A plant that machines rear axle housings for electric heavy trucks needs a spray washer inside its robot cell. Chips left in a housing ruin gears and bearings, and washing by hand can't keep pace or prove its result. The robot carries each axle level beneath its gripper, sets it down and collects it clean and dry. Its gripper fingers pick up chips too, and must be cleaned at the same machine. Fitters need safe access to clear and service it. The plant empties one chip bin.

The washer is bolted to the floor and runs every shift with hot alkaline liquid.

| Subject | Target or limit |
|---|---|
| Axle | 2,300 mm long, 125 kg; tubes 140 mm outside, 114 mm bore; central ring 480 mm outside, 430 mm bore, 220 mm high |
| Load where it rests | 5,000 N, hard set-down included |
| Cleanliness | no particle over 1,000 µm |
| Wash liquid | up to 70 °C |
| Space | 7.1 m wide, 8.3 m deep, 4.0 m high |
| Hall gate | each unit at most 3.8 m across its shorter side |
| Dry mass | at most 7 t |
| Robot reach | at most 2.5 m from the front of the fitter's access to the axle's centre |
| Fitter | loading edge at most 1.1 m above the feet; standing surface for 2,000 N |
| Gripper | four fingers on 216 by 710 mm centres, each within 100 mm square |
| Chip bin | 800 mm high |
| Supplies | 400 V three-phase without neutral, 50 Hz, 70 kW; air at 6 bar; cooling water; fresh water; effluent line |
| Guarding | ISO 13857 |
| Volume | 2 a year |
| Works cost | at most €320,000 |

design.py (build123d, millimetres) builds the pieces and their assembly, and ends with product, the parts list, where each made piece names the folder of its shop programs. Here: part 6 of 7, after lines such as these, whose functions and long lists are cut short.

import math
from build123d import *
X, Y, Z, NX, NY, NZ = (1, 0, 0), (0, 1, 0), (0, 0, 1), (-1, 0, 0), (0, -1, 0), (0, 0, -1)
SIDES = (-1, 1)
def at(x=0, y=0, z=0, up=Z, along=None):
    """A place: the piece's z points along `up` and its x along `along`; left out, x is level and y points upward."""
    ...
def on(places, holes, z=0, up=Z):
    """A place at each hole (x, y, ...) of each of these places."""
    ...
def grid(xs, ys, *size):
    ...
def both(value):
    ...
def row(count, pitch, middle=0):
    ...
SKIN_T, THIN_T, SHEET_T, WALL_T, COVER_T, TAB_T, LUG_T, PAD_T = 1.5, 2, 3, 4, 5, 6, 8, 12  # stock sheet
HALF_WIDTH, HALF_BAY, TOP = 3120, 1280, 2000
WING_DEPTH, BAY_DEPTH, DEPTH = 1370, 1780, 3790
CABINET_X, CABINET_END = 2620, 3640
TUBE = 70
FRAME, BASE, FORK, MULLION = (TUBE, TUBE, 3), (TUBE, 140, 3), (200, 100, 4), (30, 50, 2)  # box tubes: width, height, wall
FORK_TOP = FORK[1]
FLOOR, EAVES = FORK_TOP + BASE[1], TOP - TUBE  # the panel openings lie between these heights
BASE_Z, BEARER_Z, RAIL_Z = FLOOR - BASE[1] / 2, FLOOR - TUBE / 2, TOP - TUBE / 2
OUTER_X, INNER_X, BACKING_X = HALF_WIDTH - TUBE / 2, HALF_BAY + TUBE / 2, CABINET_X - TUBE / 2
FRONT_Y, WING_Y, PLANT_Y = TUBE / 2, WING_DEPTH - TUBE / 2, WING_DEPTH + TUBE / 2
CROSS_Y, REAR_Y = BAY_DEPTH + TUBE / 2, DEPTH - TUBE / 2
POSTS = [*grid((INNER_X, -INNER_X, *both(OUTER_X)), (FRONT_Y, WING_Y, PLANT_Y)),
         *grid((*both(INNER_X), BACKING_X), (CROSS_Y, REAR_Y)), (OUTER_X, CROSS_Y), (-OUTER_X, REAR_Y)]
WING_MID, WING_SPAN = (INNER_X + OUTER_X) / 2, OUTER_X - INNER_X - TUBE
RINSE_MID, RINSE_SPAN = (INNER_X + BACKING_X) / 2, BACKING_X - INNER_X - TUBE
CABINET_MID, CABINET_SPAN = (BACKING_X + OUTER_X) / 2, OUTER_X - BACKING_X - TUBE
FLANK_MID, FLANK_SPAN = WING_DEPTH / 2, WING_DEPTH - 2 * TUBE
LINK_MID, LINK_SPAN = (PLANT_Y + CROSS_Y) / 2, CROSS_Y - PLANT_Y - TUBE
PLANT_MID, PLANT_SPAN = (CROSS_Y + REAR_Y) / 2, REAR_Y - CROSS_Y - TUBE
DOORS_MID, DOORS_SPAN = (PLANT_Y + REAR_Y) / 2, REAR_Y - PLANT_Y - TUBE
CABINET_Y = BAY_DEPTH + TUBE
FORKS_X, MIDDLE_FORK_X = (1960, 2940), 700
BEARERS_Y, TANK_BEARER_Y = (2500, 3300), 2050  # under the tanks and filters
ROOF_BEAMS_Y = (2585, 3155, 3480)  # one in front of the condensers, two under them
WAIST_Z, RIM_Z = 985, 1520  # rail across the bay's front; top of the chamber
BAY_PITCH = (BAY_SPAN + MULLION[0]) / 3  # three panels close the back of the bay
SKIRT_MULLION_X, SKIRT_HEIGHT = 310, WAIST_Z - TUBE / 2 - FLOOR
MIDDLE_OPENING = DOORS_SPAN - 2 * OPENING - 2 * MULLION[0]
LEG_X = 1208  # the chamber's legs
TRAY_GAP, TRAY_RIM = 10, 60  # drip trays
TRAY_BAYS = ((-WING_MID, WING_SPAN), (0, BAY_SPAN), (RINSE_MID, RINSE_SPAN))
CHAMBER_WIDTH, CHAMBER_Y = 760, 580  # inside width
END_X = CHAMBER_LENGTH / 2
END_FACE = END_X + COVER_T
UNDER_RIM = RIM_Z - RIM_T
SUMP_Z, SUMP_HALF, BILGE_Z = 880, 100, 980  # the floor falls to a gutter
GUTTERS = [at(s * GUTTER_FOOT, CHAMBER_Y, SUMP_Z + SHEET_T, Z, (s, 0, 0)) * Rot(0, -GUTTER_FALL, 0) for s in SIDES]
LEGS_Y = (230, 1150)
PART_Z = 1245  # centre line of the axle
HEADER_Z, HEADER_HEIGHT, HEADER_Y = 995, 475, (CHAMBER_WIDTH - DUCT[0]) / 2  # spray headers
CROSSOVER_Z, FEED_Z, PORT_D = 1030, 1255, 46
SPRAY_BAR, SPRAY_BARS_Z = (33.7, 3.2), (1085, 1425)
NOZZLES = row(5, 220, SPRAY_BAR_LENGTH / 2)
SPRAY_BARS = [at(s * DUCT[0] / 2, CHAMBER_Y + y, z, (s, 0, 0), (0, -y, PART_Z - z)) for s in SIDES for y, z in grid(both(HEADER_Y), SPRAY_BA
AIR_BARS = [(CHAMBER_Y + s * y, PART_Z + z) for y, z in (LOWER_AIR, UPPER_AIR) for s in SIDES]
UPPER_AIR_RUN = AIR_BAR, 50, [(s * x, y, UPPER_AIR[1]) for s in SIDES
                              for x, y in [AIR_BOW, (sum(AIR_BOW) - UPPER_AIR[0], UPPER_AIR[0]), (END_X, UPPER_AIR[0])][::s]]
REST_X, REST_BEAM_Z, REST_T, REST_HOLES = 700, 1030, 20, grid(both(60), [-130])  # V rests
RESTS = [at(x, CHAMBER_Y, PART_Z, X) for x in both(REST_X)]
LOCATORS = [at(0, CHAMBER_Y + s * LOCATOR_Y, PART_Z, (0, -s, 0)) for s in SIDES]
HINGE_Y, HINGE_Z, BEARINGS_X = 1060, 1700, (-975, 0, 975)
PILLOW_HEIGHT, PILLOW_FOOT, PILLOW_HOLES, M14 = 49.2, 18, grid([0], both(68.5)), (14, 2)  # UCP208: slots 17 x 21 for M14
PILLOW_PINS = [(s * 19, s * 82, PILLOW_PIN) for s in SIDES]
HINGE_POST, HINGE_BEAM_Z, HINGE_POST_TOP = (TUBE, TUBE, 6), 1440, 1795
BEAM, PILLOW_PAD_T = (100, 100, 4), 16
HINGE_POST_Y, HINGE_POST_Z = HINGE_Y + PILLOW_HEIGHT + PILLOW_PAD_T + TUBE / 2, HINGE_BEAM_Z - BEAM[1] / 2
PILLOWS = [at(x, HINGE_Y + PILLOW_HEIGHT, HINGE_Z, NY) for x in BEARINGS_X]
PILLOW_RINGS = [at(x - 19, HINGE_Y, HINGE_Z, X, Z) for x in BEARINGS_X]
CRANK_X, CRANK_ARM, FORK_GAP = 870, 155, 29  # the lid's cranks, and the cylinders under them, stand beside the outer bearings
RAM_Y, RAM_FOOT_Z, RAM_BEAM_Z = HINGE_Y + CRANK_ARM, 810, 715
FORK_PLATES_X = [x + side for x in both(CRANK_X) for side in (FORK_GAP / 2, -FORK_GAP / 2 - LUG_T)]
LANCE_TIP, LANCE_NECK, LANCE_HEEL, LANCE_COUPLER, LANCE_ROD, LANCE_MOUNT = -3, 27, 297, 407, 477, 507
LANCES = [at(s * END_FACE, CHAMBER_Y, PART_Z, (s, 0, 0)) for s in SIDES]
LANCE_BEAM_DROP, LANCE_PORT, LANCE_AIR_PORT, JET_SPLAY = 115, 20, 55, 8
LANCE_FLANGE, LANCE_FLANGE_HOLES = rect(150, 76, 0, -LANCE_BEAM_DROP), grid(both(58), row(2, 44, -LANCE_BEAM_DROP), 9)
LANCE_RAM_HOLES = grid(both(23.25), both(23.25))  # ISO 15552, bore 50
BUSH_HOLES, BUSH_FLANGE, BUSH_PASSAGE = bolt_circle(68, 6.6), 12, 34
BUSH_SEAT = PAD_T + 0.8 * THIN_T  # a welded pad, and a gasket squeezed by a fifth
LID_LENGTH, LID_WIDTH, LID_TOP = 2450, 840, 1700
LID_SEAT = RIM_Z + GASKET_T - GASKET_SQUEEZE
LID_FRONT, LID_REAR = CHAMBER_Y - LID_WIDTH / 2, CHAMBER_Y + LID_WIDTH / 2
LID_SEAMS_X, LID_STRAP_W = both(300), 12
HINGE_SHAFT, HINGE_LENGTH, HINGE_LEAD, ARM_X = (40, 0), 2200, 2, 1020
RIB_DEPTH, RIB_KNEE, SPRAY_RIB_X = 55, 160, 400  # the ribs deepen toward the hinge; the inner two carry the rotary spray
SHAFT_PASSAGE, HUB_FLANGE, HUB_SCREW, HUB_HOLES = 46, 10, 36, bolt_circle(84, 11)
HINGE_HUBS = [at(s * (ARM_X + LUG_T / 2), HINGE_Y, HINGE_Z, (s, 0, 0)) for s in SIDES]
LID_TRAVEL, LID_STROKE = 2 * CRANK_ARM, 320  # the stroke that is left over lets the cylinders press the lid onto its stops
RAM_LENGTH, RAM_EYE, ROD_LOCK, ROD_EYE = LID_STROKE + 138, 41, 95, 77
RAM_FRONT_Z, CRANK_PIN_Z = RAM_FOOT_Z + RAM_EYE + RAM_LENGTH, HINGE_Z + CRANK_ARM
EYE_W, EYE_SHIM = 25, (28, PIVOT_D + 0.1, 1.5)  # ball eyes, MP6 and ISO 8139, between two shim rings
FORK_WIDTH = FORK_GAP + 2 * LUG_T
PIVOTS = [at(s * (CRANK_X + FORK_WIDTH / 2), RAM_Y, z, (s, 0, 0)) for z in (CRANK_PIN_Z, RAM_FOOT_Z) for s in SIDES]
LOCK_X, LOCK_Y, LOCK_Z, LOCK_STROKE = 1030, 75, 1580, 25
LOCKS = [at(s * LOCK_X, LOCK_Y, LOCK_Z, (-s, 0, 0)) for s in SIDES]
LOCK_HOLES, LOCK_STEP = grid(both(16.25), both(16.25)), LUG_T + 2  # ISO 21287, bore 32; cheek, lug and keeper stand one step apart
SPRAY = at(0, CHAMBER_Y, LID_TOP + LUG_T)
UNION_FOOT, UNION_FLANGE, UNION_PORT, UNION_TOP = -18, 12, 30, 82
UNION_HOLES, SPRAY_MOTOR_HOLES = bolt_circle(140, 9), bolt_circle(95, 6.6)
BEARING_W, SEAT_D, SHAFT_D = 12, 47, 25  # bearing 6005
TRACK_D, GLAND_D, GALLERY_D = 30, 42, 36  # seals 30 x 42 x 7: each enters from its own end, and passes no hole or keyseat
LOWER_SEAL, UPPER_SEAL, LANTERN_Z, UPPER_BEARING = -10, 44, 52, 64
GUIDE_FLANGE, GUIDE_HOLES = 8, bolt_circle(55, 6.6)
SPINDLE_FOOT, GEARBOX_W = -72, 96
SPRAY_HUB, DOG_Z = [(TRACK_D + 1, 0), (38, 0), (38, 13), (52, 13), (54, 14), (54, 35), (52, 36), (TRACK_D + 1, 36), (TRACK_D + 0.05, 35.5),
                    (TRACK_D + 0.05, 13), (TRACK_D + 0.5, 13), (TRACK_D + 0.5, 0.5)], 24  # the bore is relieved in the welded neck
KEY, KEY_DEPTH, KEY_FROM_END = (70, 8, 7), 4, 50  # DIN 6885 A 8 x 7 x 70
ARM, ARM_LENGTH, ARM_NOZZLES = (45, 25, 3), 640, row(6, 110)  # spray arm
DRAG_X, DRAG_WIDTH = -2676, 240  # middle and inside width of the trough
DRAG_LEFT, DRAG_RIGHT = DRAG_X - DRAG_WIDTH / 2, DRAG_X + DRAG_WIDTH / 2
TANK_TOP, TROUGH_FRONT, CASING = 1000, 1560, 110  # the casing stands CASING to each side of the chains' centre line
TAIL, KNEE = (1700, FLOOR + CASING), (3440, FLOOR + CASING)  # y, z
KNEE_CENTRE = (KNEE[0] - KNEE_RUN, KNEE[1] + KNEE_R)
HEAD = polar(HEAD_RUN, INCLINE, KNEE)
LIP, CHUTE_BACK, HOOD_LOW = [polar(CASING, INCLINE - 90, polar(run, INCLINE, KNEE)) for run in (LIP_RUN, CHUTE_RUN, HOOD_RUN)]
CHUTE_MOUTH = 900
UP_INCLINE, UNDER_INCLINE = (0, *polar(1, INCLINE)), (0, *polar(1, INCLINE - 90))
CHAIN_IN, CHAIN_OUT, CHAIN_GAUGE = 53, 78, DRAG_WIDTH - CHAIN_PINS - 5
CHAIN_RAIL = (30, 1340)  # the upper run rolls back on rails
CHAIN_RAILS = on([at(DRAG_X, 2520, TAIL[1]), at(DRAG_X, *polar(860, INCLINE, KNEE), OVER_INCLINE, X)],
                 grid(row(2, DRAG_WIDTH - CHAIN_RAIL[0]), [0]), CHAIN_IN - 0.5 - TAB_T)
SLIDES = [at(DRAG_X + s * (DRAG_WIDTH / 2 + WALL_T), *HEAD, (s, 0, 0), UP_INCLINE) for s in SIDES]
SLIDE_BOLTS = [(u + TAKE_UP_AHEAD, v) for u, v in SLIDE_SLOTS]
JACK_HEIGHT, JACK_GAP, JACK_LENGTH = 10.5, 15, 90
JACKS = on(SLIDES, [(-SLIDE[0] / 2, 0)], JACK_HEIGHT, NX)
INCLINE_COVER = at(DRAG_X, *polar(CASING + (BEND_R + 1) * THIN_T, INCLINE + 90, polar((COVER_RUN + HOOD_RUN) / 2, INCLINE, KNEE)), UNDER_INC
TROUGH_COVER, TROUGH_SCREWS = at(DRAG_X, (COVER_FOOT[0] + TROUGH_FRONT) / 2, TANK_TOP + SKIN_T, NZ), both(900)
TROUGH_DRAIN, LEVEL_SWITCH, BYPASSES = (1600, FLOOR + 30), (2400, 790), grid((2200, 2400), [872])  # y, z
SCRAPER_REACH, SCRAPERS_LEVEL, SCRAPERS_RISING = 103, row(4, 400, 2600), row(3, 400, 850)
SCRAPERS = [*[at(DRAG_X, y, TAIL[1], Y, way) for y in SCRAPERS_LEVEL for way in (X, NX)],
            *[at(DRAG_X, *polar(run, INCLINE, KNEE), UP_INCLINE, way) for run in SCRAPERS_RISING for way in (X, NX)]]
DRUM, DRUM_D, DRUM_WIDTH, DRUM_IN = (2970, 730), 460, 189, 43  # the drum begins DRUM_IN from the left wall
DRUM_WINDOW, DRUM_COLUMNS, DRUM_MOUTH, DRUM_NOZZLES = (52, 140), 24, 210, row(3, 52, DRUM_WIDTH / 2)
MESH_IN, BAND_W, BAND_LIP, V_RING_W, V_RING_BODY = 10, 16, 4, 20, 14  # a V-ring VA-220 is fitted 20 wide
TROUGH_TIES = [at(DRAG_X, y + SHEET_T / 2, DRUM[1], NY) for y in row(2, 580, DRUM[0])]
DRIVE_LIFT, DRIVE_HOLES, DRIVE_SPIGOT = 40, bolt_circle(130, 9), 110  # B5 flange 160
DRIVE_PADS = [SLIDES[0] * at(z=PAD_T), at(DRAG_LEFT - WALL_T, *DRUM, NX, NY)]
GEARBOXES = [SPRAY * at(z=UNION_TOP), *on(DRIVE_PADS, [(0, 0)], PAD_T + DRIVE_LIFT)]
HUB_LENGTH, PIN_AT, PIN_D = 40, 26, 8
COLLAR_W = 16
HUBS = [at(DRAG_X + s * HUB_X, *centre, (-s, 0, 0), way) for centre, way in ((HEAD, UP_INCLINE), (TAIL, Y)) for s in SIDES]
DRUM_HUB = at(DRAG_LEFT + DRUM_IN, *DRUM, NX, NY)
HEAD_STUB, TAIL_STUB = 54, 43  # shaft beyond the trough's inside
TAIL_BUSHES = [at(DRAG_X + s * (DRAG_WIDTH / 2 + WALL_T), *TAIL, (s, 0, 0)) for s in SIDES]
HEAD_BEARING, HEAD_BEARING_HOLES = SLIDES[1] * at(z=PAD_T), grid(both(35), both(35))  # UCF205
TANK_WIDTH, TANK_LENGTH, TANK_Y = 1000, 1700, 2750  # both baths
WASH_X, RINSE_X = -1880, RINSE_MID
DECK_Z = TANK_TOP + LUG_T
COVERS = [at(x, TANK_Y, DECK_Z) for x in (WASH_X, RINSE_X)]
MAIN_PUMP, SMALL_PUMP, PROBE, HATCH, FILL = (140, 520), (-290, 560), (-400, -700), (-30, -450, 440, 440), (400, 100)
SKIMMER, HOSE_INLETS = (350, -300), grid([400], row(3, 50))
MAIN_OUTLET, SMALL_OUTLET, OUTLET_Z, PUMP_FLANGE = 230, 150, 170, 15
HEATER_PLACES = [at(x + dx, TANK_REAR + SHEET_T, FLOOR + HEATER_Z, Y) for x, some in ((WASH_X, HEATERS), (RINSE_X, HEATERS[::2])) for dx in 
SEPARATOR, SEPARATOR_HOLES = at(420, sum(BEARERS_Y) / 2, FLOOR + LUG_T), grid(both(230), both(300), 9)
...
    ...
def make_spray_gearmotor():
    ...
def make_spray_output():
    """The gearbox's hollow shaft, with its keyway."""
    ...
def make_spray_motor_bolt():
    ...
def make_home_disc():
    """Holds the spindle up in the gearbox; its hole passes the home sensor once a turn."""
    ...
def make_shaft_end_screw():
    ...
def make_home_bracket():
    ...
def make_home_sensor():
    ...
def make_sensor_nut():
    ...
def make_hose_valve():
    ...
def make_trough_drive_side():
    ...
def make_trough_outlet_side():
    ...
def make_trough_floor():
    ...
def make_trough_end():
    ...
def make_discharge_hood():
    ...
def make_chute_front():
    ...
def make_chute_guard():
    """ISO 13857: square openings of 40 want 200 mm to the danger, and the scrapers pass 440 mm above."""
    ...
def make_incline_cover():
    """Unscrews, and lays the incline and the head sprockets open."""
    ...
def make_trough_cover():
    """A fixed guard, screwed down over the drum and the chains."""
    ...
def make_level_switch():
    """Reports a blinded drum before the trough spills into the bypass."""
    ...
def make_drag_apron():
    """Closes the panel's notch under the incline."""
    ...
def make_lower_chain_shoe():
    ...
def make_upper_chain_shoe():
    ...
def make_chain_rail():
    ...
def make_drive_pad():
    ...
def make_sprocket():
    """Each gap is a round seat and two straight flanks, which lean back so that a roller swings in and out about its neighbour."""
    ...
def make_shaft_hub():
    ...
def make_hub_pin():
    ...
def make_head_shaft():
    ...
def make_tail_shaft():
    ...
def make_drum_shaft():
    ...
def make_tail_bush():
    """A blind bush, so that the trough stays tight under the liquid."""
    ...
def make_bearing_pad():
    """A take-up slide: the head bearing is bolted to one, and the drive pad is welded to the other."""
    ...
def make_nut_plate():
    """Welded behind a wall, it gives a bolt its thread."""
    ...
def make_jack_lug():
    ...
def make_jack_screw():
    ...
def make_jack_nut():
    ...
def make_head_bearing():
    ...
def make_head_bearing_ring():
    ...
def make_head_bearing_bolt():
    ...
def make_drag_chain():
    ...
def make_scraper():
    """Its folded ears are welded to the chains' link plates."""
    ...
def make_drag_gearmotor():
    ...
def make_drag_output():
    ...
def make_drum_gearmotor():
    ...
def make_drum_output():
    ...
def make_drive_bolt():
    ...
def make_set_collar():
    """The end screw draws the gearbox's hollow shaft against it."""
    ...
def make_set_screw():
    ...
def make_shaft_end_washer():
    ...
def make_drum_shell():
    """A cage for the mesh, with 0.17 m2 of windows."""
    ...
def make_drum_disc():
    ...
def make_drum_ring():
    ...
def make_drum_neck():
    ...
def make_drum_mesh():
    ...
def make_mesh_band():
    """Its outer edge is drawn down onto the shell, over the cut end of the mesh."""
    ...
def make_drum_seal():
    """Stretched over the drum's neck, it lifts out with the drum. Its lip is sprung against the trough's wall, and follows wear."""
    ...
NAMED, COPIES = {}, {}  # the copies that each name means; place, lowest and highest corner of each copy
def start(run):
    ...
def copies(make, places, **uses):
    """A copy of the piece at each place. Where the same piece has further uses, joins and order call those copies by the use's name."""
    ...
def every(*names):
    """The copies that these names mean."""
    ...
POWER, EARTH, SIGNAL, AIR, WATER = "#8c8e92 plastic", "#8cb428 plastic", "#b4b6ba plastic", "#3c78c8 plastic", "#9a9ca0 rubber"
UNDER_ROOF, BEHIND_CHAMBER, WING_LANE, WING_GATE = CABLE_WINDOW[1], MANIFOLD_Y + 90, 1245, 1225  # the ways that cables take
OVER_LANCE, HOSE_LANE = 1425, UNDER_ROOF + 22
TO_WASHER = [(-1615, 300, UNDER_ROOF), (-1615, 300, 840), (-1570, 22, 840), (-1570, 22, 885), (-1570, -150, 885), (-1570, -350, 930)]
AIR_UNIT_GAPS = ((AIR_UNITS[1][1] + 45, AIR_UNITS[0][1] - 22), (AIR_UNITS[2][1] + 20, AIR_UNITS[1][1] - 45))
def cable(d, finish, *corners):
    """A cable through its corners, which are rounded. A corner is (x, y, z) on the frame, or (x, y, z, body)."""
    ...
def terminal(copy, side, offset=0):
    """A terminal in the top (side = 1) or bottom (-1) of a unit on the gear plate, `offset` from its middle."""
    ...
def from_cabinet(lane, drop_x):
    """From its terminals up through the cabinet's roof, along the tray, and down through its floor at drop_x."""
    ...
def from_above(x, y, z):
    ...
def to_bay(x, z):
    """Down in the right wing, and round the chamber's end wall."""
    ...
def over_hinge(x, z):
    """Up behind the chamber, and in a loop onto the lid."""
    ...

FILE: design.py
def wiring():
    feeds = []  # diameter, sheath, where it leaves the tray, and its way from there
    for cover, place, motor_d, d in ((0, MAIN_PUMP, 270, 13), (1, MAIN_PUMP, 220, 11), (0, SMALL_PUMP, 160, 9), (1, SMALL_PUMP, 160, 9)):
        feeds.append((d, POWER, *from_above(*(COVERS[cover] * at(place[0], place[1] - motor_d / 2 - 30, 360)).position)))
    feeds += [(6, SIGNAL, *from_above(*probe.position)) for probe in on(COVERS, [PROBE], 90)]
    feeds.append((6, SIGNAL, 2340, from_above(*point_on("Fill valve-1", 55, 0, 60))[1]))
    heads = [place.position + Vector(0, 78, 47) for place in HEATER_PLACES]
    feeds += [(14, POWER, *from_above(*heads[k])) for k in (2, 3, 8)]
    for pad, x in zip(DRIVE_PADS, (-2370, -2340)):
        box, above = [tuple((pad * at(-160, y, PAD_T + DRIVE_LIFT + GEARBOX_W / 2)).position) for y in (150, 220)]
        way = [(box[0], REAR_Y - 150, UNDER_ROOF), (box[0], REAR_Y - 150, DRAG_CABLE[1]), (box[0], above[1], DRAG_CABLE[1])] if box[1] > DEPTH else [
            (*above[:2], UNDER_ROOF)]
        feeds.append((9, POWER, x, [(x, RISER_Y, UNDER_ROOF), (box[0], RISER_Y, UNDER_ROOF), *way, above, box]))
    fan = FAN.position + Vector(-110, 45, 340)
    feeds += [(8, POWER, -40, [(-40, fan.Y + 110, UNDER_ROOF), (-40, fan.Y + 110, fan.Z), (fan.X, fan.Y + 110, fan.Z), tuple(fan)]),
              (8, POWER, *from_above(*(SEPARATOR * at(z=1020)).position)),
              (6, SIGNAL, 900, from_above(*(SEPARATOR * at(DOSING[0], DOSING[1] + 20, 680)).position)[1]),
              (8, POWER, 1520, [*to_bay(1520, 1100), *over_hinge(-200, 1100), (-160, 800, LID_TOP + 138, "lid"), (-160, 722, LID_TOP + 138, "lid")]),
              (5, SIGNAL, 1535, [*to_bay(1535, 1115), *over_hinge(-185, 1115), (-110, 505, LID_TOP + 50, "lid"), (0, 505, LID_TOP + 50, "lid"),
                                 (0, 505, LID_TOP + 136, "lid")]),
              (9, SIGNAL, 2280, [(2280, LINK_MID, UNDER_ROOF), (2280, LINK_MID, AIR_WINDOW[1]), tuple(AIR_PLATE.position)])]
    floor_x, floor_z, edge = PLATFORM_HALF + 7, 14, INNER_X + TUBE / 2 + 12
    down = lambda x: [(x, WING_LANE, UNDER_ROOF), (x, WING_LANE, floor_z), (math.copysign(floor_x, x), WING_LANE, floor_z)]
    for s in SIDES:
        curtain_y, curtain_z = GUARDS_Y[0] - 50, CURTAIN_Z - CURTAIN_LENGTH / 2
        feeds.append((6, SIGNAL, s * 1570, [*down(s * 1570), (s * floor_x, curtain_y, floor_z), (s * (GUARD_X - 10), curtain_y, curtain_z)]))
        for x, y, sensor in zip((1585, 1600), SENSORS_Y, SENSORS[s + 1:]):
            behind, plug = [tuple((sensor * at(-back, 0, SENSOR_HEIGHT / 2)).position) for back in (40, 16)]
            feeds.append((5, SIGNAL, s * x, [(s * x, y, UNDER_ROOF), (s * edge, y, UNDER_ROOF), (s * edge, y, behind[2] - 30), behind, plug]))
    station = (BUTTON_X, GUARDS_Y[0] - 28, BUTTONS_Z - 75)
    sensor = WASHER_SENSOR.position + Vector(0, 26, 18)
    feeds += [(7, SIGNAL, 1555, [*down(1555), (floor_x, -770, floor_z), (GUARD_X + 32, -790, floor_z),
                                 (GUARD_X + 32, -790, 880), (*station[:2], 900), station]),
              (6, SIGNAL, 1615, [(1615, 100, UNDER_ROOF), (edge, 100, UNDER_ROOF), (edge, 100, TOP + 30), (INNER_X + 8, FRONT_Y + 11, TOP + 30)]),
              (5, SIGNAL, -1615, [*TO_WASHER, (-1570, -1340, 960), (sensor.X, -1360, TUB_Z), (sensor.X, -1360, sensor.Z), tuple(sensor)])]
    for x, copy, plug, lead_out in ((-2310, "Level switch-1", 60, 120), (-2400, "Stop box-3", 0, -120)):
        near, end = [point_on(copy, 0, 0, z) for z in (lead_out, plug)]
        feeds.append((6, SIGNAL, x, [(x, near[1] - 100, UNDER_ROOF), (*near[:2], UNDER_ROOF), near, end]))
    near, plug = [point_on("Pressure sensor-1", 0, 0, PRESSURE_HEIGHT + rise) for rise in (50, 0)]
    feeds.append((5, SIGNAL, 1505, [*to_bay(1505, 1085), *[(PRESSURE_X, BEHIND_CHAMBER, z) for z in (1085, near[2])], near, plug]))
    runs = [cable(d, sheath, *from_cabinet(lane, x), *way) for lane, (d, sheath, x, way) in enumerate(feeds)]
    runs += [cable(11, POWER, *[tuple(heads[k] + Vector(0, 0, z)) for k, z in ((a, 0), (a, 70), (a + 1, 70), (a + 1, 0))]) for a in (0, 1, 3, 4, 6, 7)]
    x, y, _ = GLAND.position
    runs.append(cable(40, "black rubber", (x, DEPTH, 22), (x, y, 22), (x, y, terminal("Isolator-1", -1)[2])))
    lug, split_z = EARTH_STUDS[-1].position + Vector(0, -7.5, 10), CABINET_FOOT + 200
    runs.append(cable(15, EARTH, (x, y, split_z), (x, y - 150, split_z), (lug.X, y - 150, lug.Z), tuple(lug)))
    end, button = terminal("Terminal strip-2", 1, 240), CABINET_STOP.position
    runs.append(cable(6, SIGNAL, end, (*end[:2], end[2] + 45), (button.X, end[1], end[2] + 45), (button.X, end[1], button.Z), tuple(button)))
    runs.append(cable(6, SIGNAL, *[tuple((AIR_PLATE * at(x, y, z)).position) for x, y, z in ((0, -48, 0), (0, -48, -40), (0, BLOW_VALVES_AT[1] + 25, -40))]))
    runs.append(cable(6, SIGNAL, *[point_on("Blow service unit-1", -44, y, 45) for y in (BLOW_VALVES_AT[1] - 25 - BLOW_UNIT_AT[1], 110)]))
    for body, back, end in (("screen door", (SCREEN * at(z=-45)).position, terminal("Terminal strip-2", 1, 200)),
                            ("cooler door", (COOLER * at(0, -280)).position, terminal("Terminal strip-1", 1, 272))):
        runs.append(cable(7, SIGNAL, end, (*end[:2], end[2] + 45), (CABINET_X + 260, end[1], end[2] + 45), (CABINET_X + 300, end[1], back.Z - 400),
                          (back.X - 90, back.Y, back.Z - 400, body), (back.X - 90, back.Y, back.Z, body), (*back, body)))
    runs += [cable(5, SIGNAL, *[tuple((AIR_PLATE * at(28, y, 12)).position) for y in ends]) for ends in AIR_UNIT_GAPS]
    stop = [(BUTTON_X + dx, station[1], z) for dx, z in ((38, BUTTONS_Z), (75, BUTTONS_Z), (75, STOP_Z), (38, STOP_Z))]
    runs.append(cable(6, SIGNAL, *stop))
    return runs


def point_on(copy, x, y, z):
    return tuple((COPIES[copy][0] * at(x, y, z)).position)


def from_works(x, y, z):
    """In along the floor from the rear, and up."""
    return [(x, DEPTH, 30), (x, y, 30), (x, y, z)]


def pilot_ways():
    """A tube to the actuator of each air-operated valve."""
    trunk = lambda x: [(2250, 1915, UNDER_ROOF + 25), (x, 1915, UNDER_ROOF + 25)]
    ways = [[*trunk(port[0]), port] for port in (point_on(f"Butterfly valve-{k}", 120, 70 * s, 25) for k, s in zip((1, 2), SIDES))]
    for k in (1, 2):
        near, port = [point_on(f"Changeover valve-{k}", 0, reach, 140) for reach in (220 - 30 * k, 90)]
        ways.append([*trunk(near[0]), (near[0], RISER_Y, UNDER_ROOF), (*near[:2], UNDER_ROOF), near, port])
    for valve, r in (("Water valve", 47.5), ("Air valve", 35)):
        near, port = [point_on(f"{valve}-1", x, 110, 160) for x in (r + 30, r)]
        ways.append([*trunk(near[0]), near, port])
        near, port = [point_on(f"{valve}-2", -x, 110, 160) for x in (r + 30, r)]
        ways.append([*trunk(-1630), (-1630, 1500, UNDER_ROOF), *TO_WASHER, (-1570, near[1], 1045), (*near[:2], 1045), near, port])
    for k, s, x in zip((1, 2), SIDES, MANIFOLD_PORTS):
        port = point_on(f"Return valve-{k}", RETURN_ACTUATOR[1], s * 40, RETURN_VALVE_L / 2)
        ways.append([*to_bay(1670, port[2]), (port[0], BEHIND_CHAMBER, port[2]), port])
        near, port = [point_on(f"Hose valve-{k + 1}", 0, 117.6 + 2 * rise, 133.3 + rise) for rise in (25, 0)]
        ways.append([*to_bay(1690, 1130), (x, near[1], 1130), near, port])
    near, port = [point_on("Hose valve-1", x, 95, 122) for x in (80, 35)]
    return ways + [[*to_bay(1690, 1130), *over_hinge(230, 1130), (*near, "lid"), (*port, "lid")]]


def air_lines():
    """Cylinders, rod locks and valve pilots."""
    ways = []
    for s in SIDES:
        lance, lock = s * (END_FACE + LANCE_MOUNT + 30), s * (LOCK_X + LOCK_STROKE + 45)
        across = lambda z: to_bay(1660, z)[:2] if s > 0 else [*to_bay(1660, z), (-WING_GATE, BEHIND_CHAMBER, z), (-WING_GATE, WING_LANE, z)]
        ram, barrel, port_z, lock_z = s * CRANK_X, f"{'left' if s < 0 else 'right'} barrel", RAM_FOOT_Z + RAM_EYE + 24, RAM_FRONT_Z + ROD_LOCK / 2
        ways += [[*to_bay(1680, port_z), (ram, BEHIND_CHAMBER, port_z), (ram, RAM_Y + 56, port_z, barrel)],
                 [*to_bay(1715, port_z + 40), (ram, BEHIND_CHAMBER, port_z + 40), (ram, BEHIND_CHAMBER, lock_z), (ram, RAM_Y + 50, lock_z, barrel)],
                 [*across(1160), (lance, WING_LANE, 1160), (lance, WING_LANE - 200, 1340), (lance, CHAMBER_Y, 1340), (lance, CHAMBER_Y, PART_Z + 32)],
                 [*to_bay(1700, 1060)[:3], (WING_GATE, BEHIND_CHAMBER - 100, 1060), (s * 1262, BEHIND_CHAMBER, 1060), (s * 1262, BEHIND_CHAMBER, RIM_Z + 8),
                  (s * 1262, LOCK_Y, RIM_Z + 8), (lock + s * 60, LOCK_Y, LOCK_Z), (lock, LOCK_Y, LOCK_Z)]]
    service, island = [(AIR_PLATE * at(*place)).position for place in AIR_UNITS[:2]]
    tubes = [(10, way) for way in ways] + [(6, way) for way in pilot_ways()]
    runs = [cable(d, AIR if d == 10 else SIGNAL, (island.X, y, z), (way[0][0] + 200, y, z), (way[0][0], y, UNDER_ROOF), *way)
            for (d, way), (y, z) in zip(tubes, grid(row(6, 12, island.Y), row(4, 12, island.Z)))]
    runs += [cable(d, AIR, *[tuple((AIR_PLATE * at(-25, y, 12)).position) for y in ends]) for d, ends in zip((14, 6), AIR_UNIT_GAPS)]
    return runs + [cable(20, AIR, *from_works(2680, service.Y - 110, service.Z), *[(x, service.Y - 50, service.Z) for x in (2900, service.X)])]


def blow_lines():
    """From the works through the large service unit to the gripper washer and the blow-off valves, and from these to the four bars and the two lances."""
    lanes, port_x = row(6, 18, 1690), END_FACE + LANCE_HEEL + LANCE_AIR_PORT
    ways = [[(x, y, HOSE_LANE), (x, y, z), (END_FACE + 35, y, z)] for x, (y, z) in zip(lanes, AIR_BARS)]
    across = [*to_bay(lanes[4], 1140)[1:], (-WING_GATE, BEHIND_CHAMBER, 1140), (-WING_GATE, WING_LANE, 1140), (-port_x, WING_LANE, 1140)]
    for s, body, x, way in ((-1, "left lance", lanes[4], across), (1, "right lance", lanes[5], [(lanes[5], WING_LANE, OVER_LANCE)])):
        ways.append([(x, WING_LANE, HOSE_LANE), *way, (s * port_x, WING_LANE - 200, OVER_LANCE),
                     (s * port_x, CHAMBER_Y, OVER_LANCE, body), (s * port_x, CHAMBER_Y, PART_Z + 55, body)])
    *outlets, inlet = [point_on("Blow valves-1", x, 0, 60) for x in row(7, 22)]
    supply, branch, mains = [point_on("Blow service unit-1", x, 0, BLOW_UNIT_DEPTH) for x in row(3, 66)]
    return [cable(33, AIR, *from_works(2640, *mains[1:]), mains), cable(20, AIR, supply, (2820, *supply[1:]), (2820, *inlet[1:]), inlet),
            cable(20, AIR, branch, (2410, *branch[1:]), (2410, 1940, branch[2]), (2410, 1940, 1910), (-900, 1940, 1910),
                  (-900, BRANCH_Y, BRANCH_Z), (AIR_VALVE_X + SEAT_VALVE_L, BRANCH_Y, BRANCH_Z)),
            *[cable(16, AIR, port, (way[0][0] + 200, *port[1:]), (way[0][0], port[1], HOSE_LANE), *way) for port, way in zip(outlets, ways)]]


def water_hoses():
    tail_z, port_x, union_z = FEED_Z + MANIFOLD[1] / 2 + 175, END_FACE + LANCE_HEEL + LANCE_PORT, LID_TOP + LUG_T + UNION_PORT
    runs = [cable(22, WATER, point_on("Hose tail-3", 0, 0, 35), (0, MANIFOLD_Y, union_z), (150, RAM_Y + 50, union_z + 20),
                  (180, LID_REAR - 60, union_z, "lid"), (340, 760, union_z, "lid"), (340, CHAMBER_Y, union_z, "lid"), (210, CHAMBER_Y, union_z, "lid"))]
    for s, body, x in ((-1, "left lance", MANIFOLD_PORTS[0]), (1, "right lance", MANIFOLD_PORTS[1])):
        runs.append(cable(22, WATER, (x, MANIFOLD_Y, tail_z), (x, MANIFOLD_Y, tail_z + 100), (s * 900, MANIFOLD_Y, tail_z + 100),
                          (s * WING_GATE, MANIFOLD_Y, OVER_LANCE), (s * WING_GATE, WING_LANE, OVER_LANCE), (s * port_x, WING_LANE, OVER_LANCE),
                          (s * port_x, CHAMBER_Y, OVER_LANCE, body), (s * port_x, CHAMBER_Y, PART_Z + 55, body)))
    runs.append(cable(30, WATER, (*BACKWASH_OUTLET, DECK_Z + OUTLET_Z), (*BACKWASH_OUTLET, 1380), (BACKWASH_OUTLET[0], 3080, 1380),
                      (*BACKWASH[:2], 1380), BACKWASH_RUN[2][0]))
    inlets = [(WASH_X + x, TANK_Y + y) for x, y in HOSE_INLETS]
    dosing, skimmer = point_on("Dosing pump-1", 0, -20, 680), point_on("Skimmer-1", 0, 0, 60)
    suction, back = [point_on("Oil separator-1", -240, y, 920) for y in SEPARATOR_PORTS]
    runs += [cable(22, WATER, suction, (*skimmer[:2], suction[2] + 50), skimmer), cable(22, WATER, back, (*inlets[0], back[2]), (*inlets[0], TANK_TOP - 250)),
             cable(8, WATER, dosing, (*dosing[:2], 1340), (dosing[0], inlets[1][1], 1340), (*inlets[1], 1340), (*inlets[1], TANK_TOP - 30)),
             cable(24, WATER, (0, PLENUM_Y, TOP - PLENUM_DEPTH - 53), (0, PLENUM_Y, 1680), (*inlets[2], 1680), (*inlets[2], TANK_TOP - 30))]
    # Cooling water from the works runs through both condensers' coils in turn
    tails = [point_on(coil, x, COIL_TAIL[1], z) for coil in every("Cooling coil") for x, z in COIL_TAILS]
    behind = [(x, y + 90, z) for x, y, z in tails]
    runs.append(cable(28, WATER, tails[1], behind[1], behind[2], tails[2]))
    for k, x, z in ((0, 2470, 1830), (3, 2510, 1870)):
        runs.append(cable(28, WATER, *from_works(x, 1690, z), (x, behind[k][1], z), (*behind[k][:2], z), behind[k], tails[k]))
    # Both baths and the trough drain to the works' effluent line
    for valve in every("Drain valve"):
        runs.append(cable(40, WATER, *from_works(*point_on(valve, 0, 0, 320)), point_on(valve, 0, 0, 80)))
    cocks = row(2, 70, WATER_WINDOW[0])
    for y, cooler_y, low, finish in zip(cocks, (2190, 2090), (235, 285), ("#e01414 rubber", "black rubber")):
        x, under = WATER_PLATE.position.X + COCK_REACH, COOLER.position.Z - COOLER_SIZE[1] / 2 - 8
        runs.append(cable(22, finish, (x, y, WATER_WINDOW[1] - COCK_OUTLET - QUICK_COUPLING_L), (x, y + 90, low),
                          (x, cooler_y, low, "cooler door"), (x, cooler_y, under, "cooler door")))
    runs += [cable(20, WATER, *from_works(x, y, WATER_WINDOW[1]), (WATER_PLATE.position.X - 20, y, WATER_WINDOW[1])) for x, y in zip((2720, 2760), cocks)]
    fill = point_on("Fill valve-1", 0, 0, 100)
    return runs + [cable(20, WATER, *from_works(fill[0], cocks[1], fill[2] + 100), (*fill[:2], fill[2] + 100), fill),
                   cable(50, WATER, *from_works(OVERFLOW_X, 1490, OVERFLOW_Z), point_on("Overflow stub-1", 0, 0, OVERFLOW_L))]


def joint(name, kind, parent, point, axis, travel=None, **more):
    """A joint, and the body that it moves, share their name."""
    return {"name": name, "type": kind, "on": parent, "moves": name, "at": point, "axis": axis, **({"range": travel} if travel else {}), **more}


if __name__ == "__main__":
    assembly = Compound(children=[
        *copies(make_wing_fork_tube, [at(s * x, 0, FORK_TOP / 2, Y) for s in SIDES for x in FORKS_X]),  # Wing fork tube
        *copies(make_plant_fork_tube, [at(x, DEPTH, FORK_TOP / 2, NY) for x in (-FORKS_X[1], *both(FORKS_X[0]), *both(MIDDLE_FORK_X))]),  # Plant fork tube
        *copies(make_cabinet_fork_tube, [at(FORKS_X[1], CABINET_END, FORK_TOP / 2, NY)]),  # Cabinet fork tube
        *copies(make_post, [at(x, y, FORK_TOP) for x, y in POSTS]),  # Post
        *copies(make_post_cap, [at(x, y, TOP - SHEET_T) for x, y in POSTS[1:]] + [at(x, HINGE_POST_Y, HINGE_POST_TOP) for x in BEARINGS_X]
                + [at(x, LEGS_Y[1], UNDER_RIM) for x in both(LEG_X)]),  # Post cap
        *copies(make_wing_sill, [at(x, y, BASE_Z, X) for x, y in grid(both(WING_MID), [FRONT_Y]) + grid([-WING_MID], (CROSS_Y, REAR_Y))]),  # Wing sill
        *copies(make_joint_sill, [at(x, y, BASE_Z, way) for x in both(WING_MID) for y, way in ((WING_Y, X), (PLANT_Y, NX))]),  # Joint sill
        *copies(make_wing_rail, [at(-WING_MID, y, BEARER_Z, X) for y in BEARERS_Y]
                + [at(x, y, RAIL_Z, X) for x, y in grid(both(WING_MID), (FRONT_Y, WING_Y, PLANT_Y)) + grid([-WING_MID], (CROSS_Y, REAR_Y))]
                + [at(-WING_MID, TANK_BEARER_Y, BEARER_Z, X)]),  # Wing rail
        *copies(make_bay_sill, [at(0, y, BASE_Z, X) for y in (FRONT_Y, WING_Y, CROSS_Y)]),  # Bay sill
        *copies(make_bay_rail, [at(0, y, BEARER_Z, X) for y in BEARERS_Y] + [at(0, FRONT_Y, WAIST_Z, X)]
                + [at(0, y, RAIL_Z, X) for y in (CROSS_Y, *ROOF_BEAMS_Y)]),  # Bay rail
        *copies(make_rinse_sill, [at(RINSE_MID, y, BASE_Z, X) for y in (CROSS_Y, REAR_Y)]),  # Rinse sill
        *copies(make_rinse_rail, [at(RINSE_MID, y, z, X) for y, z in grid(BEARERS_Y, [BEARER_Z]) + grid((CROSS_Y, REAR_Y), [RAIL_Z])]
                + [at(RINSE_MID, TANK_BEARER_Y, BEARER_Z, X)]),  # Rinse rail
        *copies(make_cabinet_cross_sill, [at(CABINET_MID, y, BASE_Z, X) for y in (CROSS_Y, CABINET_END - SHEET_T - TUBE / 2)]),  # Cabinet cross sill
        *copies(make_cabinet_rail, [at(CABINET_MID, CROSS_Y, RAIL_Z, X)]),  # Cabinet rail
        *copies(make_cabinet_sill, [at(OUTER_X, CABINET_Y, BASE_Z, Y)]),  # Cabinet sill
        *copies(make_sill_cap, [at(OUTER_X, CABINET_END, BASE_Z, NY)]),  # Sill cap
        *copies(make_flank_sill, [at(s * x, FLANK_MID, BASE_Z, Y) for s in SIDES for x in (OUTER_X, INNER_X, LEG_X)]),  # Flank sill
        *copies(make_flank_rail, [at(s * x, FLANK_MID, z, Y) for s in SIDES
                 for x, z in ((INNER_X, RIM_Z - TUBE / 2), (OUTER_X, RAIL_Z), (INNER_X, RAIL_Z))]),  # Flank rail
        *copies(make_link_sill, [at(x, LINK_MID, BASE_Z, Y) for x in (*both(INNER_X), OUTER_X)]),  # Link sill
        *copies(make_link_rail, [at(x, LINK_MID, RAIL_Z, Y) for x in (*both(INNER_X), OUTER_X)]),  # Link rail
        *copies(make_plant_sill, [at(x, PLANT_MID, BASE_Z, Y) for x in (*both(INNER_X), BACKING_X)]),  # Plant sill
        *copies(make_plant_rail, [at(x, PLANT_MID, RAIL_Z, Y) for x in (*both(INNER_X), BACKING_X)]),  # Plant rail
        *copies(make_door_sill, [at(-OUTER_X, DOORS_MID, BASE_Z, Y)]),  # Door sill
        *copies(make_door_rail, [at(-OUTER_X, DOORS_MID, RAIL_Z, Y)]),  # Door rail
        *copies(make_rear_sill, [at(0, REAR_Y, BASE_Z, X)]),  # Rear sill
        *copies(make_rear_rail, [at(0, REAR_Y, RAIL_Z, X)]),  # Rear rail
        *copies(make_mullion, [at(x, y + MULLION[1] / 2, FLOOR) for x, y in grid(both(WING_MID), (0, WING_DEPTH)) + grid(row(2, BAY_PITCH), [BAY_DEPTH])]
                + [at(x, DEPTH - MULLION[1] / 2, FLOOR) for x in (-WING_MID, *row(2, BAY_PITCH))]
                + [at(MULLION[1] / 2 - HALF_WIDTH, y, FLOOR, Z, Y) for y in row(2, MIDDLE_OPENING + MULLION[0], DOORS_MID)]),  # Mullion
        *copies(make_skirt_mullion, [at(x, MULLION[1] / 2, FLOOR) for x in both(SKIRT_MULLION_X)]),  # Skirt mullion
        *copies(make_wash_drip_tray, [at(-WING_MID, PLANT_MID, FORK_TOP, Z, Y)]),  # Wash drip tray
        *copies(make_filter_drip_tray, [at(0, PLANT_MID, FORK_TOP, Z, Y)]),  # Filter drip tray
        *copies(make_rinse_drip_tray, [at(RINSE_MID, PLANT_MID, FORK_TOP, Z, Y)]),  # Rinse drip tray
        *copies(make_drip_tray_end, [at(x + s * (w - TRAY_GAP) / 2, PLANT_MID, FORK_TOP, (s, 0, 0)) for x, w in TRAY_BAYS for s in SIDES]),  # Drip tray end
        *copies(make_chamber_shell, [at(-END_X, CHAMBER_Y, SUMP_Z, X)]),  # Chamber shell
        *copies(make_gutter_plate, GUTTERS),  # Gutter plate
        *copies(make_drain_end_wall, [at(-END_FACE, 0, 0, X)]),  # Drain end wall
        *copies(make_air_end_wall, [at(END_X, 0, 0, X)]),  # Air end wall
        *copies(make_chamber_rim, [at(0, 0, UNDER_RIM)]),  # Chamber rim
        *copies(make_chamber_leg, [at(x, y, FLOOR) for x, y in grid(both(LEG_X), LEGS_Y)]),  # Chamber leg
        *copies(make_chamber_beam, [at(0, RAM_Y, RAM_BEAM_Z, X), at(0, HINGE_POST_Y - (TUBE + BEAM[0]) / 2, HINGE_BEAM_Z, X)]),  # Chamber beam
        *copies(make_hinge_post, [at(x, HINGE_POST_Y, HINGE_POST_Z) for x in BEARINGS_X]),  # Hinge post
        *copies(make_pillow_pad, on(PILLOWS, [(0, 0)], -PILLOW_PAD_T)),  # Pillow pad
        *copies(make_cylinder_lug, [at(x, RAM_Y, RAM_FOOT_Z, X) for x in FORK_PLATES_X]),  # Cylinder lug
        *copies(make_front_header, [at(0, CHAMBER_Y - HEADER_Y, HEADER_Z)]),  # Front header
        *copies(make_rear_header, [at(0, CHAMBER_Y + HEADER_Y, HEADER_Z, Z, NX)]),  # Rear header
        *copies(make_header_cap, [at(0, CHAMBER_Y + y, z) for y, z in grid(both(HEADER_Y), (HEADER_Z - SHEET_T, HEADER_Z + HEADER_HEIGHT))]),  # Header cap
        *copies(make_header_crossover, [at(0, CHAMBER_Y, CROSSOVER_Z, Y)]),  # Header crossover
        *copies(make_spray_bar, SPRAY_BARS),  # Spray bar
        *copies(make_nozzle, [bar * at(SPRAY_BAR[0] / 2, 0, z, X) for bar in SPRAY_BARS for z in NOZZLES]
                + [at(DRAG_LEFT + DRUM_IN + x, BACKWASH[1], BACKWASH[2] + DN20[0] / 2) for x in DRUM_NOZZLES]),  # Nozzle
        *copies(make_blow_bar, [at(-END_X, y, z, X, (0, CHAMBER_Y - y, PART_Z - z)) for y, z in AIR_BARS[:2]]),  # Blow bar
        *copies(make_upper_blow_bar, [at(0, CHAMBER_Y, PART_Z, Z, (s, 0, 0)) * start(UPPER_AIR_RUN) for s in SIDES]),  # Upper blow bar

        *copies(make_rest_beam, [at(x, CHAMBER_Y, REST_BEAM_Z, Y) for x in both(REST_X)]),  # Rest beam
        *copies(make_rest_bracket, on(RESTS + LOCATORS, [(0, 0)], -PAD_T)),  # Rest bracket
        *copies(make_vee_rest, RESTS),  # Vee rest
        *copies(make_banjo_locator, LOCATORS),  # Banjo locator
        *copies(make_rest_washer, on(RESTS + LOCATORS, REST_HOLES, REST_T),
                door_shim=on(SIDE_PIVOTS + CABINET_PIVOT_PLACES, [(0, 0)], PIVOT_SHOULDER)),  # Rest washer
        *copies(make_rest_bolt, on(RESTS + LOCATORS, REST_HOLES, REST_T + 2)),  # Rest bolt
        *copies(make_truck_axle, [at(0, CHAMBER_Y, PART_Z)]),  # Truck axle
        *copies(make_lance_flange, on(LANCES, [(0, 0)], PAD_T)),  # Lance flange
        *copies(make_lance_pad, LANCES),  # Lance pad
        *copies(make_lance_flange_bolt, on(LANCES, LANCE_FLANGE_HOLES, PAD_T + LUG_T),
                standoff_screw=on([GEAR], GEAR_HOLES, -GEAR_STANDOFF - COVER_T - THIN_T, NZ) + on([GEAR], GEAR_HOLES)),  # Lance flange bolt
        *copies(make_lance_beam, on(LANCES, [(0, -LANCE_BEAM_DROP)], PAD_T + LUG_T)),  # Lance beam
        *copies(make_lance_bracket, on(LANCES, [(0, 0)], LANCE_MOUNT)),  # Lance bracket
        *copies(make_lance_bush, on(LANCES, [(0, 0)], BUSH_SEAT)),  # Lance bush
        *copies(make_lance_seal, on(LANCES, [(0, 0)], BUSH_SEAT)),  # Lance seal
        *copies(make_bush_pad, LANCES + TAIL_BUSHES),  # Bush pad
        *copies(make_bush_gasket, on(LANCES + TAIL_BUSHES, [(0, 0)], PAD_T)),  # Bush gasket
        *copies(make_bush_washer, on(LANCES + TAIL_BUSHES, BUSH_HOLES, BUSH_SEAT + BUSH_FLANGE),
                guide_washer=on([SPRAY], GUIDE_HOLES, UNION_FOOT - GUIDE_FLANGE, NZ),
                coil_washer=on(COILS, COIL_HOLES, 5)),  # Bush washer
        *copies(make_bush_screw, on(LANCES + TAIL_BUSHES, BUSH_HOLES, BUSH_SEAT + BUSH_FLANGE + 1.6),
                door_pivot_screw=on(SIDE_PIVOTS, [(0, 0)], PIVOT_HEIGHT)),  # Bush screw
        *copies(make_lance_head, on(LANCES, [(0, 0)], LANCE_TIP)),  # Lance head
        *copies(make_lance_tube, on(LANCES, [(0, 0)], LANCE_NECK)),  # Lance tube
        *copies(make_lance_inlet, on(LANCES, [(0, 0)], LANCE_HEEL)),  # Lance inlet
        *copies(make_rod_coupler, on(LANCES, [(0, 0)], LANCE_COUPLER)),  # Rod coupler
        *copies(make_hose_tail, on(LANCES, [(0, 20)], LANCE_HEEL + LANCE_PORT, Y) + [at(0, MANIFOLD_Y, FEED_Z + MANIFOLD[1] / 2)]),  # Hose tail
        *copies(make_air_fitting, [at(END_FACE, y, z, X) for y, z in AIR_BARS],
                air_check_valve=on(LANCES, [(0, 20)], LANCE_HEEL + LANCE_AIR_PORT, Y)),  # Air fitting
        *copies(make_lance_cylinder, on(LANCES, [(0, 0)], LANCE_MOUNT + LUG_T, NZ)),  # Lance cylinder
        *copies(make_lance_piston, on(LANCES, [(0, 0)], LANCE_MOUNT + LUG_T, NZ)),  # Lance piston
        *copies(make_lid_gasket, [at(0, CHAMBER_Y, RIM_Z)]),  # Lid gasket
        *copies(make_lid_shell, [at(0, CHAMBER_Y, LID_TOP, NZ, Y)]),  # Lid shell
        *copies(make_lid_end, [at(s * LID_LENGTH / 2, CHAMBER_Y, LID_TOP, (-s, 0, 0)) for s in SIDES]),  # Lid end
        *copies(make_lid_rib, [at(x, CHAMBER_Y, LID_TOP, X) for x in FORK_PLATES_X + row(2, 2 * ARM_X, -LUG_T / 2)
                                + row(2, 2 * SPRAY_RIB_X, -LUG_T / 2)]),  # Lid rib
        *copies(make_lid_flange, [at(0, CHAMBER_Y, LID_SEAT)]),  # Lid flange
        *copies(make_lid_strap, [at(x - LID_STRAP_W / 2, CHAMBER_Y, LID_TOP, X) for x in LID_SEAMS_X]),  # Lid strap
        *copies(make_lid_arm, [at(x - LUG_T / 2, HINGE_Y, HINGE_Z, X) for x in both(ARM_X)]),  # Lid arm
        *copies(make_lid_crank, [at(x, HINGE_Y, HINGE_Z, X) for x in FORK_PLATES_X]),  # Lid crank
        *copies(make_hinge_hub, HINGE_HUBS),  # Hinge hub
        *copies(make_hub_washer, on(HINGE_HUBS, HUB_HOLES, HUB_FLANGE),
                slide_washer=on(SLIDES, SLIDE_BOLTS, PAD_T)),  # Hub washer
        *copies(make_hinge_set_screw, [place * at(0, HINGE_SHAFT[0] / 2 + 12, z, Y)
                 for place, z in grid(HINGE_HUBS, [HUB_SCREW]) + grid(PILLOW_RINGS, [43])]),  # Hinge set screw
        *copies(make_hinge_shaft, [at(-HINGE_LENGTH / 2, HINGE_Y, HINGE_Z, X)]),  # Hinge shaft
        *copies(make_pillow_block, PILLOWS),  # Pillow block
        *copies(make_pillow_ring, PILLOW_RINGS),  # Pillow ring
        *copies(make_pillow_bolt, on(PILLOWS, PILLOW_HOLES, PILLOW_FOOT + 2.5)),  # Pillow bolt
        *copies(make_pillow_washer, on(PILLOWS, PILLOW_HOLES, PILLOW_FOOT)),  # Pillow washer
        *copies(make_pillow_pin, on(PILLOWS, PILLOW_PINS, PILLOW_FOOT - 30)),  # Pillow pin
        *copies(make_lid_cylinder, [at(x, RAM_Y, RAM_FRONT_Z) for x in both(CRANK_X)]),  # Lid cylinder
        *copies(make_lid_piston, [at(x, RAM_Y, RAM_FRONT_Z + LID_TRAVEL) for x in both(CRANK_X)]),  # Lid piston
        *copies(make_eye_shim, [pivot * at(z=z) for pivot in PIVOTS for z in (-LUG_T - EYE_SHIM[2], -LUG_T - FORK_GAP)]),  # Eye shim
        *copies(make_pivot_screw, PIVOTS),  # Pivot screw
        *copies(make_pivot_nut, on(PIVOTS, [(0, 0)], -FORK_WIDTH, NZ)),  # Pivot nut
        *copies(make_lock_cheek, LOCKS + on(LOCKS, [(0, 0)], 2 * LOCK_STEP)),  # Lock cheek
        *copies(make_lock_lug, [at(x - LUG_T / 2, LOCK_Y, LOCK_Z, X) for x in both(LOCK_X - LOCK_STEP - LUG_T / 2)]),  # Lock lug
        *copies(make_lock_cylinder, LOCKS),  # Lock cylinder
        *copies(make_lock_bolt, on(LOCKS, [(0, 0)], LOCK_STROKE)),  # Lock bolt
        *copies(make_lock_screw, on(LOCKS, LOCK_HOLES, -LOCK_STROKE - 45, NZ)),  # Lock screw
        *copies(make_spray_pad, [SPRAY * at(z=-LUG_T)]),  # Spray pad
        *copies(make_union_housing, [SPRAY]),  # Union housing
        *copies(make_spindle_bearing, [SPRAY * at(z=UPPER_BEARING)]),  # Spindle bearing
        *copies(make_spindle_bearing_ring, [SPRAY * at(z=UPPER_BEARING)]),  # Spindle bearing ring
        *copies(make_lip_seal, DRIVE_PADS),  # Lip seal
        *copies(make_union_seal, [SPRAY * at(z=z) for z in (LOWER_SEAL, UPPER_SEAL)]),  # Union seal
        *copies(make_guide_bush, [SPRAY * at(z=UNION_FOOT)]),  # Guide bush
        *copies(make_spindle_spacer, [SPRAY * at(z=UPPER_BEARING + BEARING_W)]),  # Spindle spacer
        *copies(make_lantern_ring, [SPRAY * at(z=LANTERN_Z)]),  # Lantern ring
        *copies(make_spindle, [SPRAY * at(z=SPINDLE_FOOT)]),  # Spindle
        *copies(make_spray_hub, [SPRAY * at(z=SPINDLE_FOOT)]),  # Spray hub
        *copies(make_dog_screw, [SPRAY * at(s * TRACK_D / 2, 0, SPINDLE_FOOT + DOG_Z, (s, 0, 0)) for s in SIDES]),  # Dog screw
        *copies(make_spray_arm, [SPRAY * at(0, 0, SPINDLE_FOOT - ARM[1] / 2, X)]),  # Spray arm
        *copies(make_arm_cap, [SPRAY * at(s * ARM_LENGTH / 2, 0, SPINDLE_FOOT - ARM[1] / 2, (s, 0, 0)) for s in SIDES]),  # Arm cap
        *copies(make_arm_nozzle, on([SPRAY], grid(ARM_NOZZLES, [0]), SPINDLE_FOOT - ARM[1], NZ)),  # Arm nozzle
        *copies(make_key, [box * at(0, SHAFT_D / 2 - KEY_DEPTH, GEARBOX_W - 1 - KEY_FROM_END, Y, Z) for box in GEARBOXES]),  # Key
        *copies(make_spray_gearmotor, GEARBOXES[:1]),  # Spray gearmotor
        *copies(make_spray_output, GEARBOXES[:1]),  # Spray output
        *copies(make_spray_motor_bolt, on([SPRAY], SPRAY_MOTOR_HOLES, UNION_TOP - 10, NZ)),  # Spray motor bolt
        *copies(make_home_disc, [GEARBOXES[0] * at(z=GEARBOX_W)]),  # Home disc
        *copies(make_shaft_end_screw, on(GEARBOXES, [(0, 0)], GEARBOX_W + WALL_T),
                tie_screw=on(GUARD_TIES, [(0, 0)], TIE_PAD_T + TAB_T)),  # Shaft end screw
        *copies(make_home_bracket, [SPRAY * at(-15, 0, 0, X)]),  # Home bracket
        *copies(make_home_sensor, [SPRAY * at(0, -75, 140)]),  # Home sensor
        *copies(make_sensor_nut, [SPRAY * at(0, -75, 140), SPRAY * at(0, -75, 140 - WALL_T, NZ)]),  # Sensor nut
        *copies(make_hose_valve, [SPRAY * at(35, 0, UNION_PORT, X)] + [at(x, MANIFOLD_Y, FEED_Z + MANIFOLD[1] / 2) for x in MANIFOLD_PORTS]),  # Hose valve
        *copies(make_trough_drive_side, [at(DRAG_LEFT - WALL_T, 0, 0, X)]),  # Trough drive side
        *copies(make_trough_outlet_side, [at(DRAG_RIGHT, 0, 0, X)]),  # Trough outlet side
        *copies(make_trough_floor, [at(DRAG_LEFT, 0, 0, X)]),  # Trough floor
        *copies(make_trough_end, [at(DRAG_X, TROUGH_FRONT, FLOOR, NY)]),  # Trough end
        *copies(make_discharge_hood, [at(DRAG_LEFT, 0, 0, X)]),  # Discharge hood
        *copies(make_chute_front, [at(DRAG_X, LIP[0], CHUTE_MOUTH, NY)]),  # Chute front
        *copies(make_chute_guard, [at(DRAG_X, (LIP[0] + CHUTE_BACK[0] - SHEET_T) / 2, CHUTE_MOUTH)],
                trough_tie=TROUGH_TIES),  # Chute guard
        *copies(make_incline_cover, [INCLINE_COVER]),  # Incline cover
        *copies(make_trough_cover, [TROUGH_COVER]),  # Trough cover
        *copies(make_level_switch, [at(DRAG_LEFT - WALL_T, *LEVEL_SWITCH, NX)]),  # Level switch
        *copies(make_drag_apron, [at(DRAG_X, DEPTH - 8, FLOOR, NY)]),  # Drag apron
        *copies(make_lower_chain_shoe, [at(x, *KNEE_CENTRE, X, NZ) for x in (DRAG_LEFT, DRAG_RIGHT - CHAIN_RAIL[0])]),  # Lower chain shoe
        *copies(make_upper_chain_shoe, [at(x, *KNEE_CENTRE, X, NZ) for x in (DRAG_LEFT, DRAG_RIGHT - CHAIN_RAIL[0])]),  # Upper chain shoe
        *copies(make_chain_rail, CHAIN_RAILS),  # Chain rail
        *copies(make_drive_pad, DRIVE_PADS),  # Drive pad
        *copies(make_sprocket, on(HUBS, [(0, 0)], -PAD_T)),  # Sprocket
        *copies(make_shaft_hub, HUBS + [DRUM_HUB]),  # Shaft hub
        *copies(make_hub_pin, on(HUBS + [DRUM_HUB], [(-25, 0)], PIN_AT, X)),  # Hub pin
        *copies(make_head_shaft, [at(DRAG_RIGHT + HEAD_STUB, *HEAD, NX, UP_INCLINE)]),  # Head shaft
        *copies(make_tail_shaft, [at(DRAG_LEFT - TAIL_STUB, *TAIL, X)]),  # Tail shaft
        *copies(make_drum_shaft, [DRUM_HUB * at(z=1)]),  # Drum shaft
        *copies(make_tail_bush, on(TAIL_BUSHES, [(0, 0)], BUSH_SEAT)),  # Tail bush
        *copies(make_bearing_pad, SLIDES[1:],
                drive_slide=SLIDES[:1]),  # Bearing pad
        *copies(make_nut_plate, on(SLIDES, SLIDE_BOLTS, -WALL_T, NZ),
                roof_nut_plate=on([at(z=TOP)], ROOF_PLUGS, -SHEET_T, NZ)),  # Nut plate
        *copies(make_jack_lug, on(JACKS, [(0, 0)], JACK_GAP)),  # Jack lug
        *copies(make_jack_screw, on(JACKS, [(0, 0)], JACK_LENGTH)),  # Jack screw
        *copies(make_jack_nut, on(JACKS, [(0, 0)], JACK_GAP + PAD_T)),  # Jack nut
        *copies(make_head_bearing, [HEAD_BEARING]),  # Head bearing
        *copies(make_head_bearing_ring, [HEAD_BEARING * at(z=2)]),  # Head bearing ring
        *copies(make_head_bearing_bolt, on([HEAD_BEARING], HEAD_BEARING_HOLES, 14)),  # Head bearing bolt
        *copies(make_drag_chain, [at(x, 0, 0, X) for x in row(2, CHAIN_GAUGE, DRAG_X)]),  # Drag chain
        *copies(make_scraper, on(SCRAPERS, [(0, (SCRAPER_REACH + CHAIN_IN) / 2)])),  # Scraper
        *copies(make_drag_gearmotor, [DRIVE_PADS[0] * at(z=PAD_T)]),  # Drag gearmotor
        *copies(make_drag_output, [GEARBOXES[1]]),  # Drag output
        *copies(make_drum_gearmotor, [DRIVE_PADS[1] * at(z=PAD_T)]),  # Drum gearmotor
        *copies(make_drum_output, [GEARBOXES[2]]),  # Drum output
        *copies(make_drive_bolt, on(DRIVE_PADS, DRIVE_HOLES, PAD_T + 10),
                union_bolt=on([SPRAY], UNION_HOLES, UNION_FLANGE),
                hub_screw=on(HINGE_HUBS, HUB_HOLES, HUB_FLANGE + 1.6),
                roof_plug=on([at(z=TOP)], ROOF_PLUGS),
                lance_cylinder_screw=on(LANCES, LANCE_RAM_HOLES, LANCE_MOUNT, NZ)),  # Drive bolt
        *copies(make_set_collar, on(GEARBOXES[1:], [(0, 0)], -COLLAR_W)),  # Set collar
        *copies(make_set_screw, [place * at(0, -SHAFT_D / 2 - 8, z, NY) for place, z in ((HEAD_BEARING, 32), *grid(GEARBOXES[1:], [-COLLAR_W / 2]))]),  # Set screw
        *copies(make_shaft_end_washer, on(GEARBOXES[1:], [(0, 0)], GEARBOX_W)),  # Shaft end washer
        *copies(make_drum_shell, [at(DRAG_LEFT + DRUM_IN, *DRUM, X)]),  # Drum shell
        *copies(make_drum_disc, [at(DRAG_LEFT + DRUM_IN, *DRUM, X)]),  # Drum disc
        *copies(make_drum_ring, [at(DRAG_RIGHT - V_RING_W, *DRUM, NX)]),  # Drum ring
        *copies(make_drum_neck, [at(DRAG_RIGHT - V_RING_W, *DRUM, X)]),  # Drum neck
        *copies(make_drum_mesh, [at(DRAG_LEFT + DRUM_IN + MESH_IN, *DRUM, X)]),  # Drum mesh
        *copies(make_mesh_band, [at(DRAG_LEFT + DRUM_IN + x, *DRUM, way)
                                 for x, way in ((MESH_IN - BAND_LIP, X), (DRUM_WIDTH - MESH_IN + BAND_LIP, NX))]),  # Mesh band
        *copies(make_drum_seal, [at(DRAG_RIGHT - V_RING_W, *DRUM, X)]),  # Drum seal
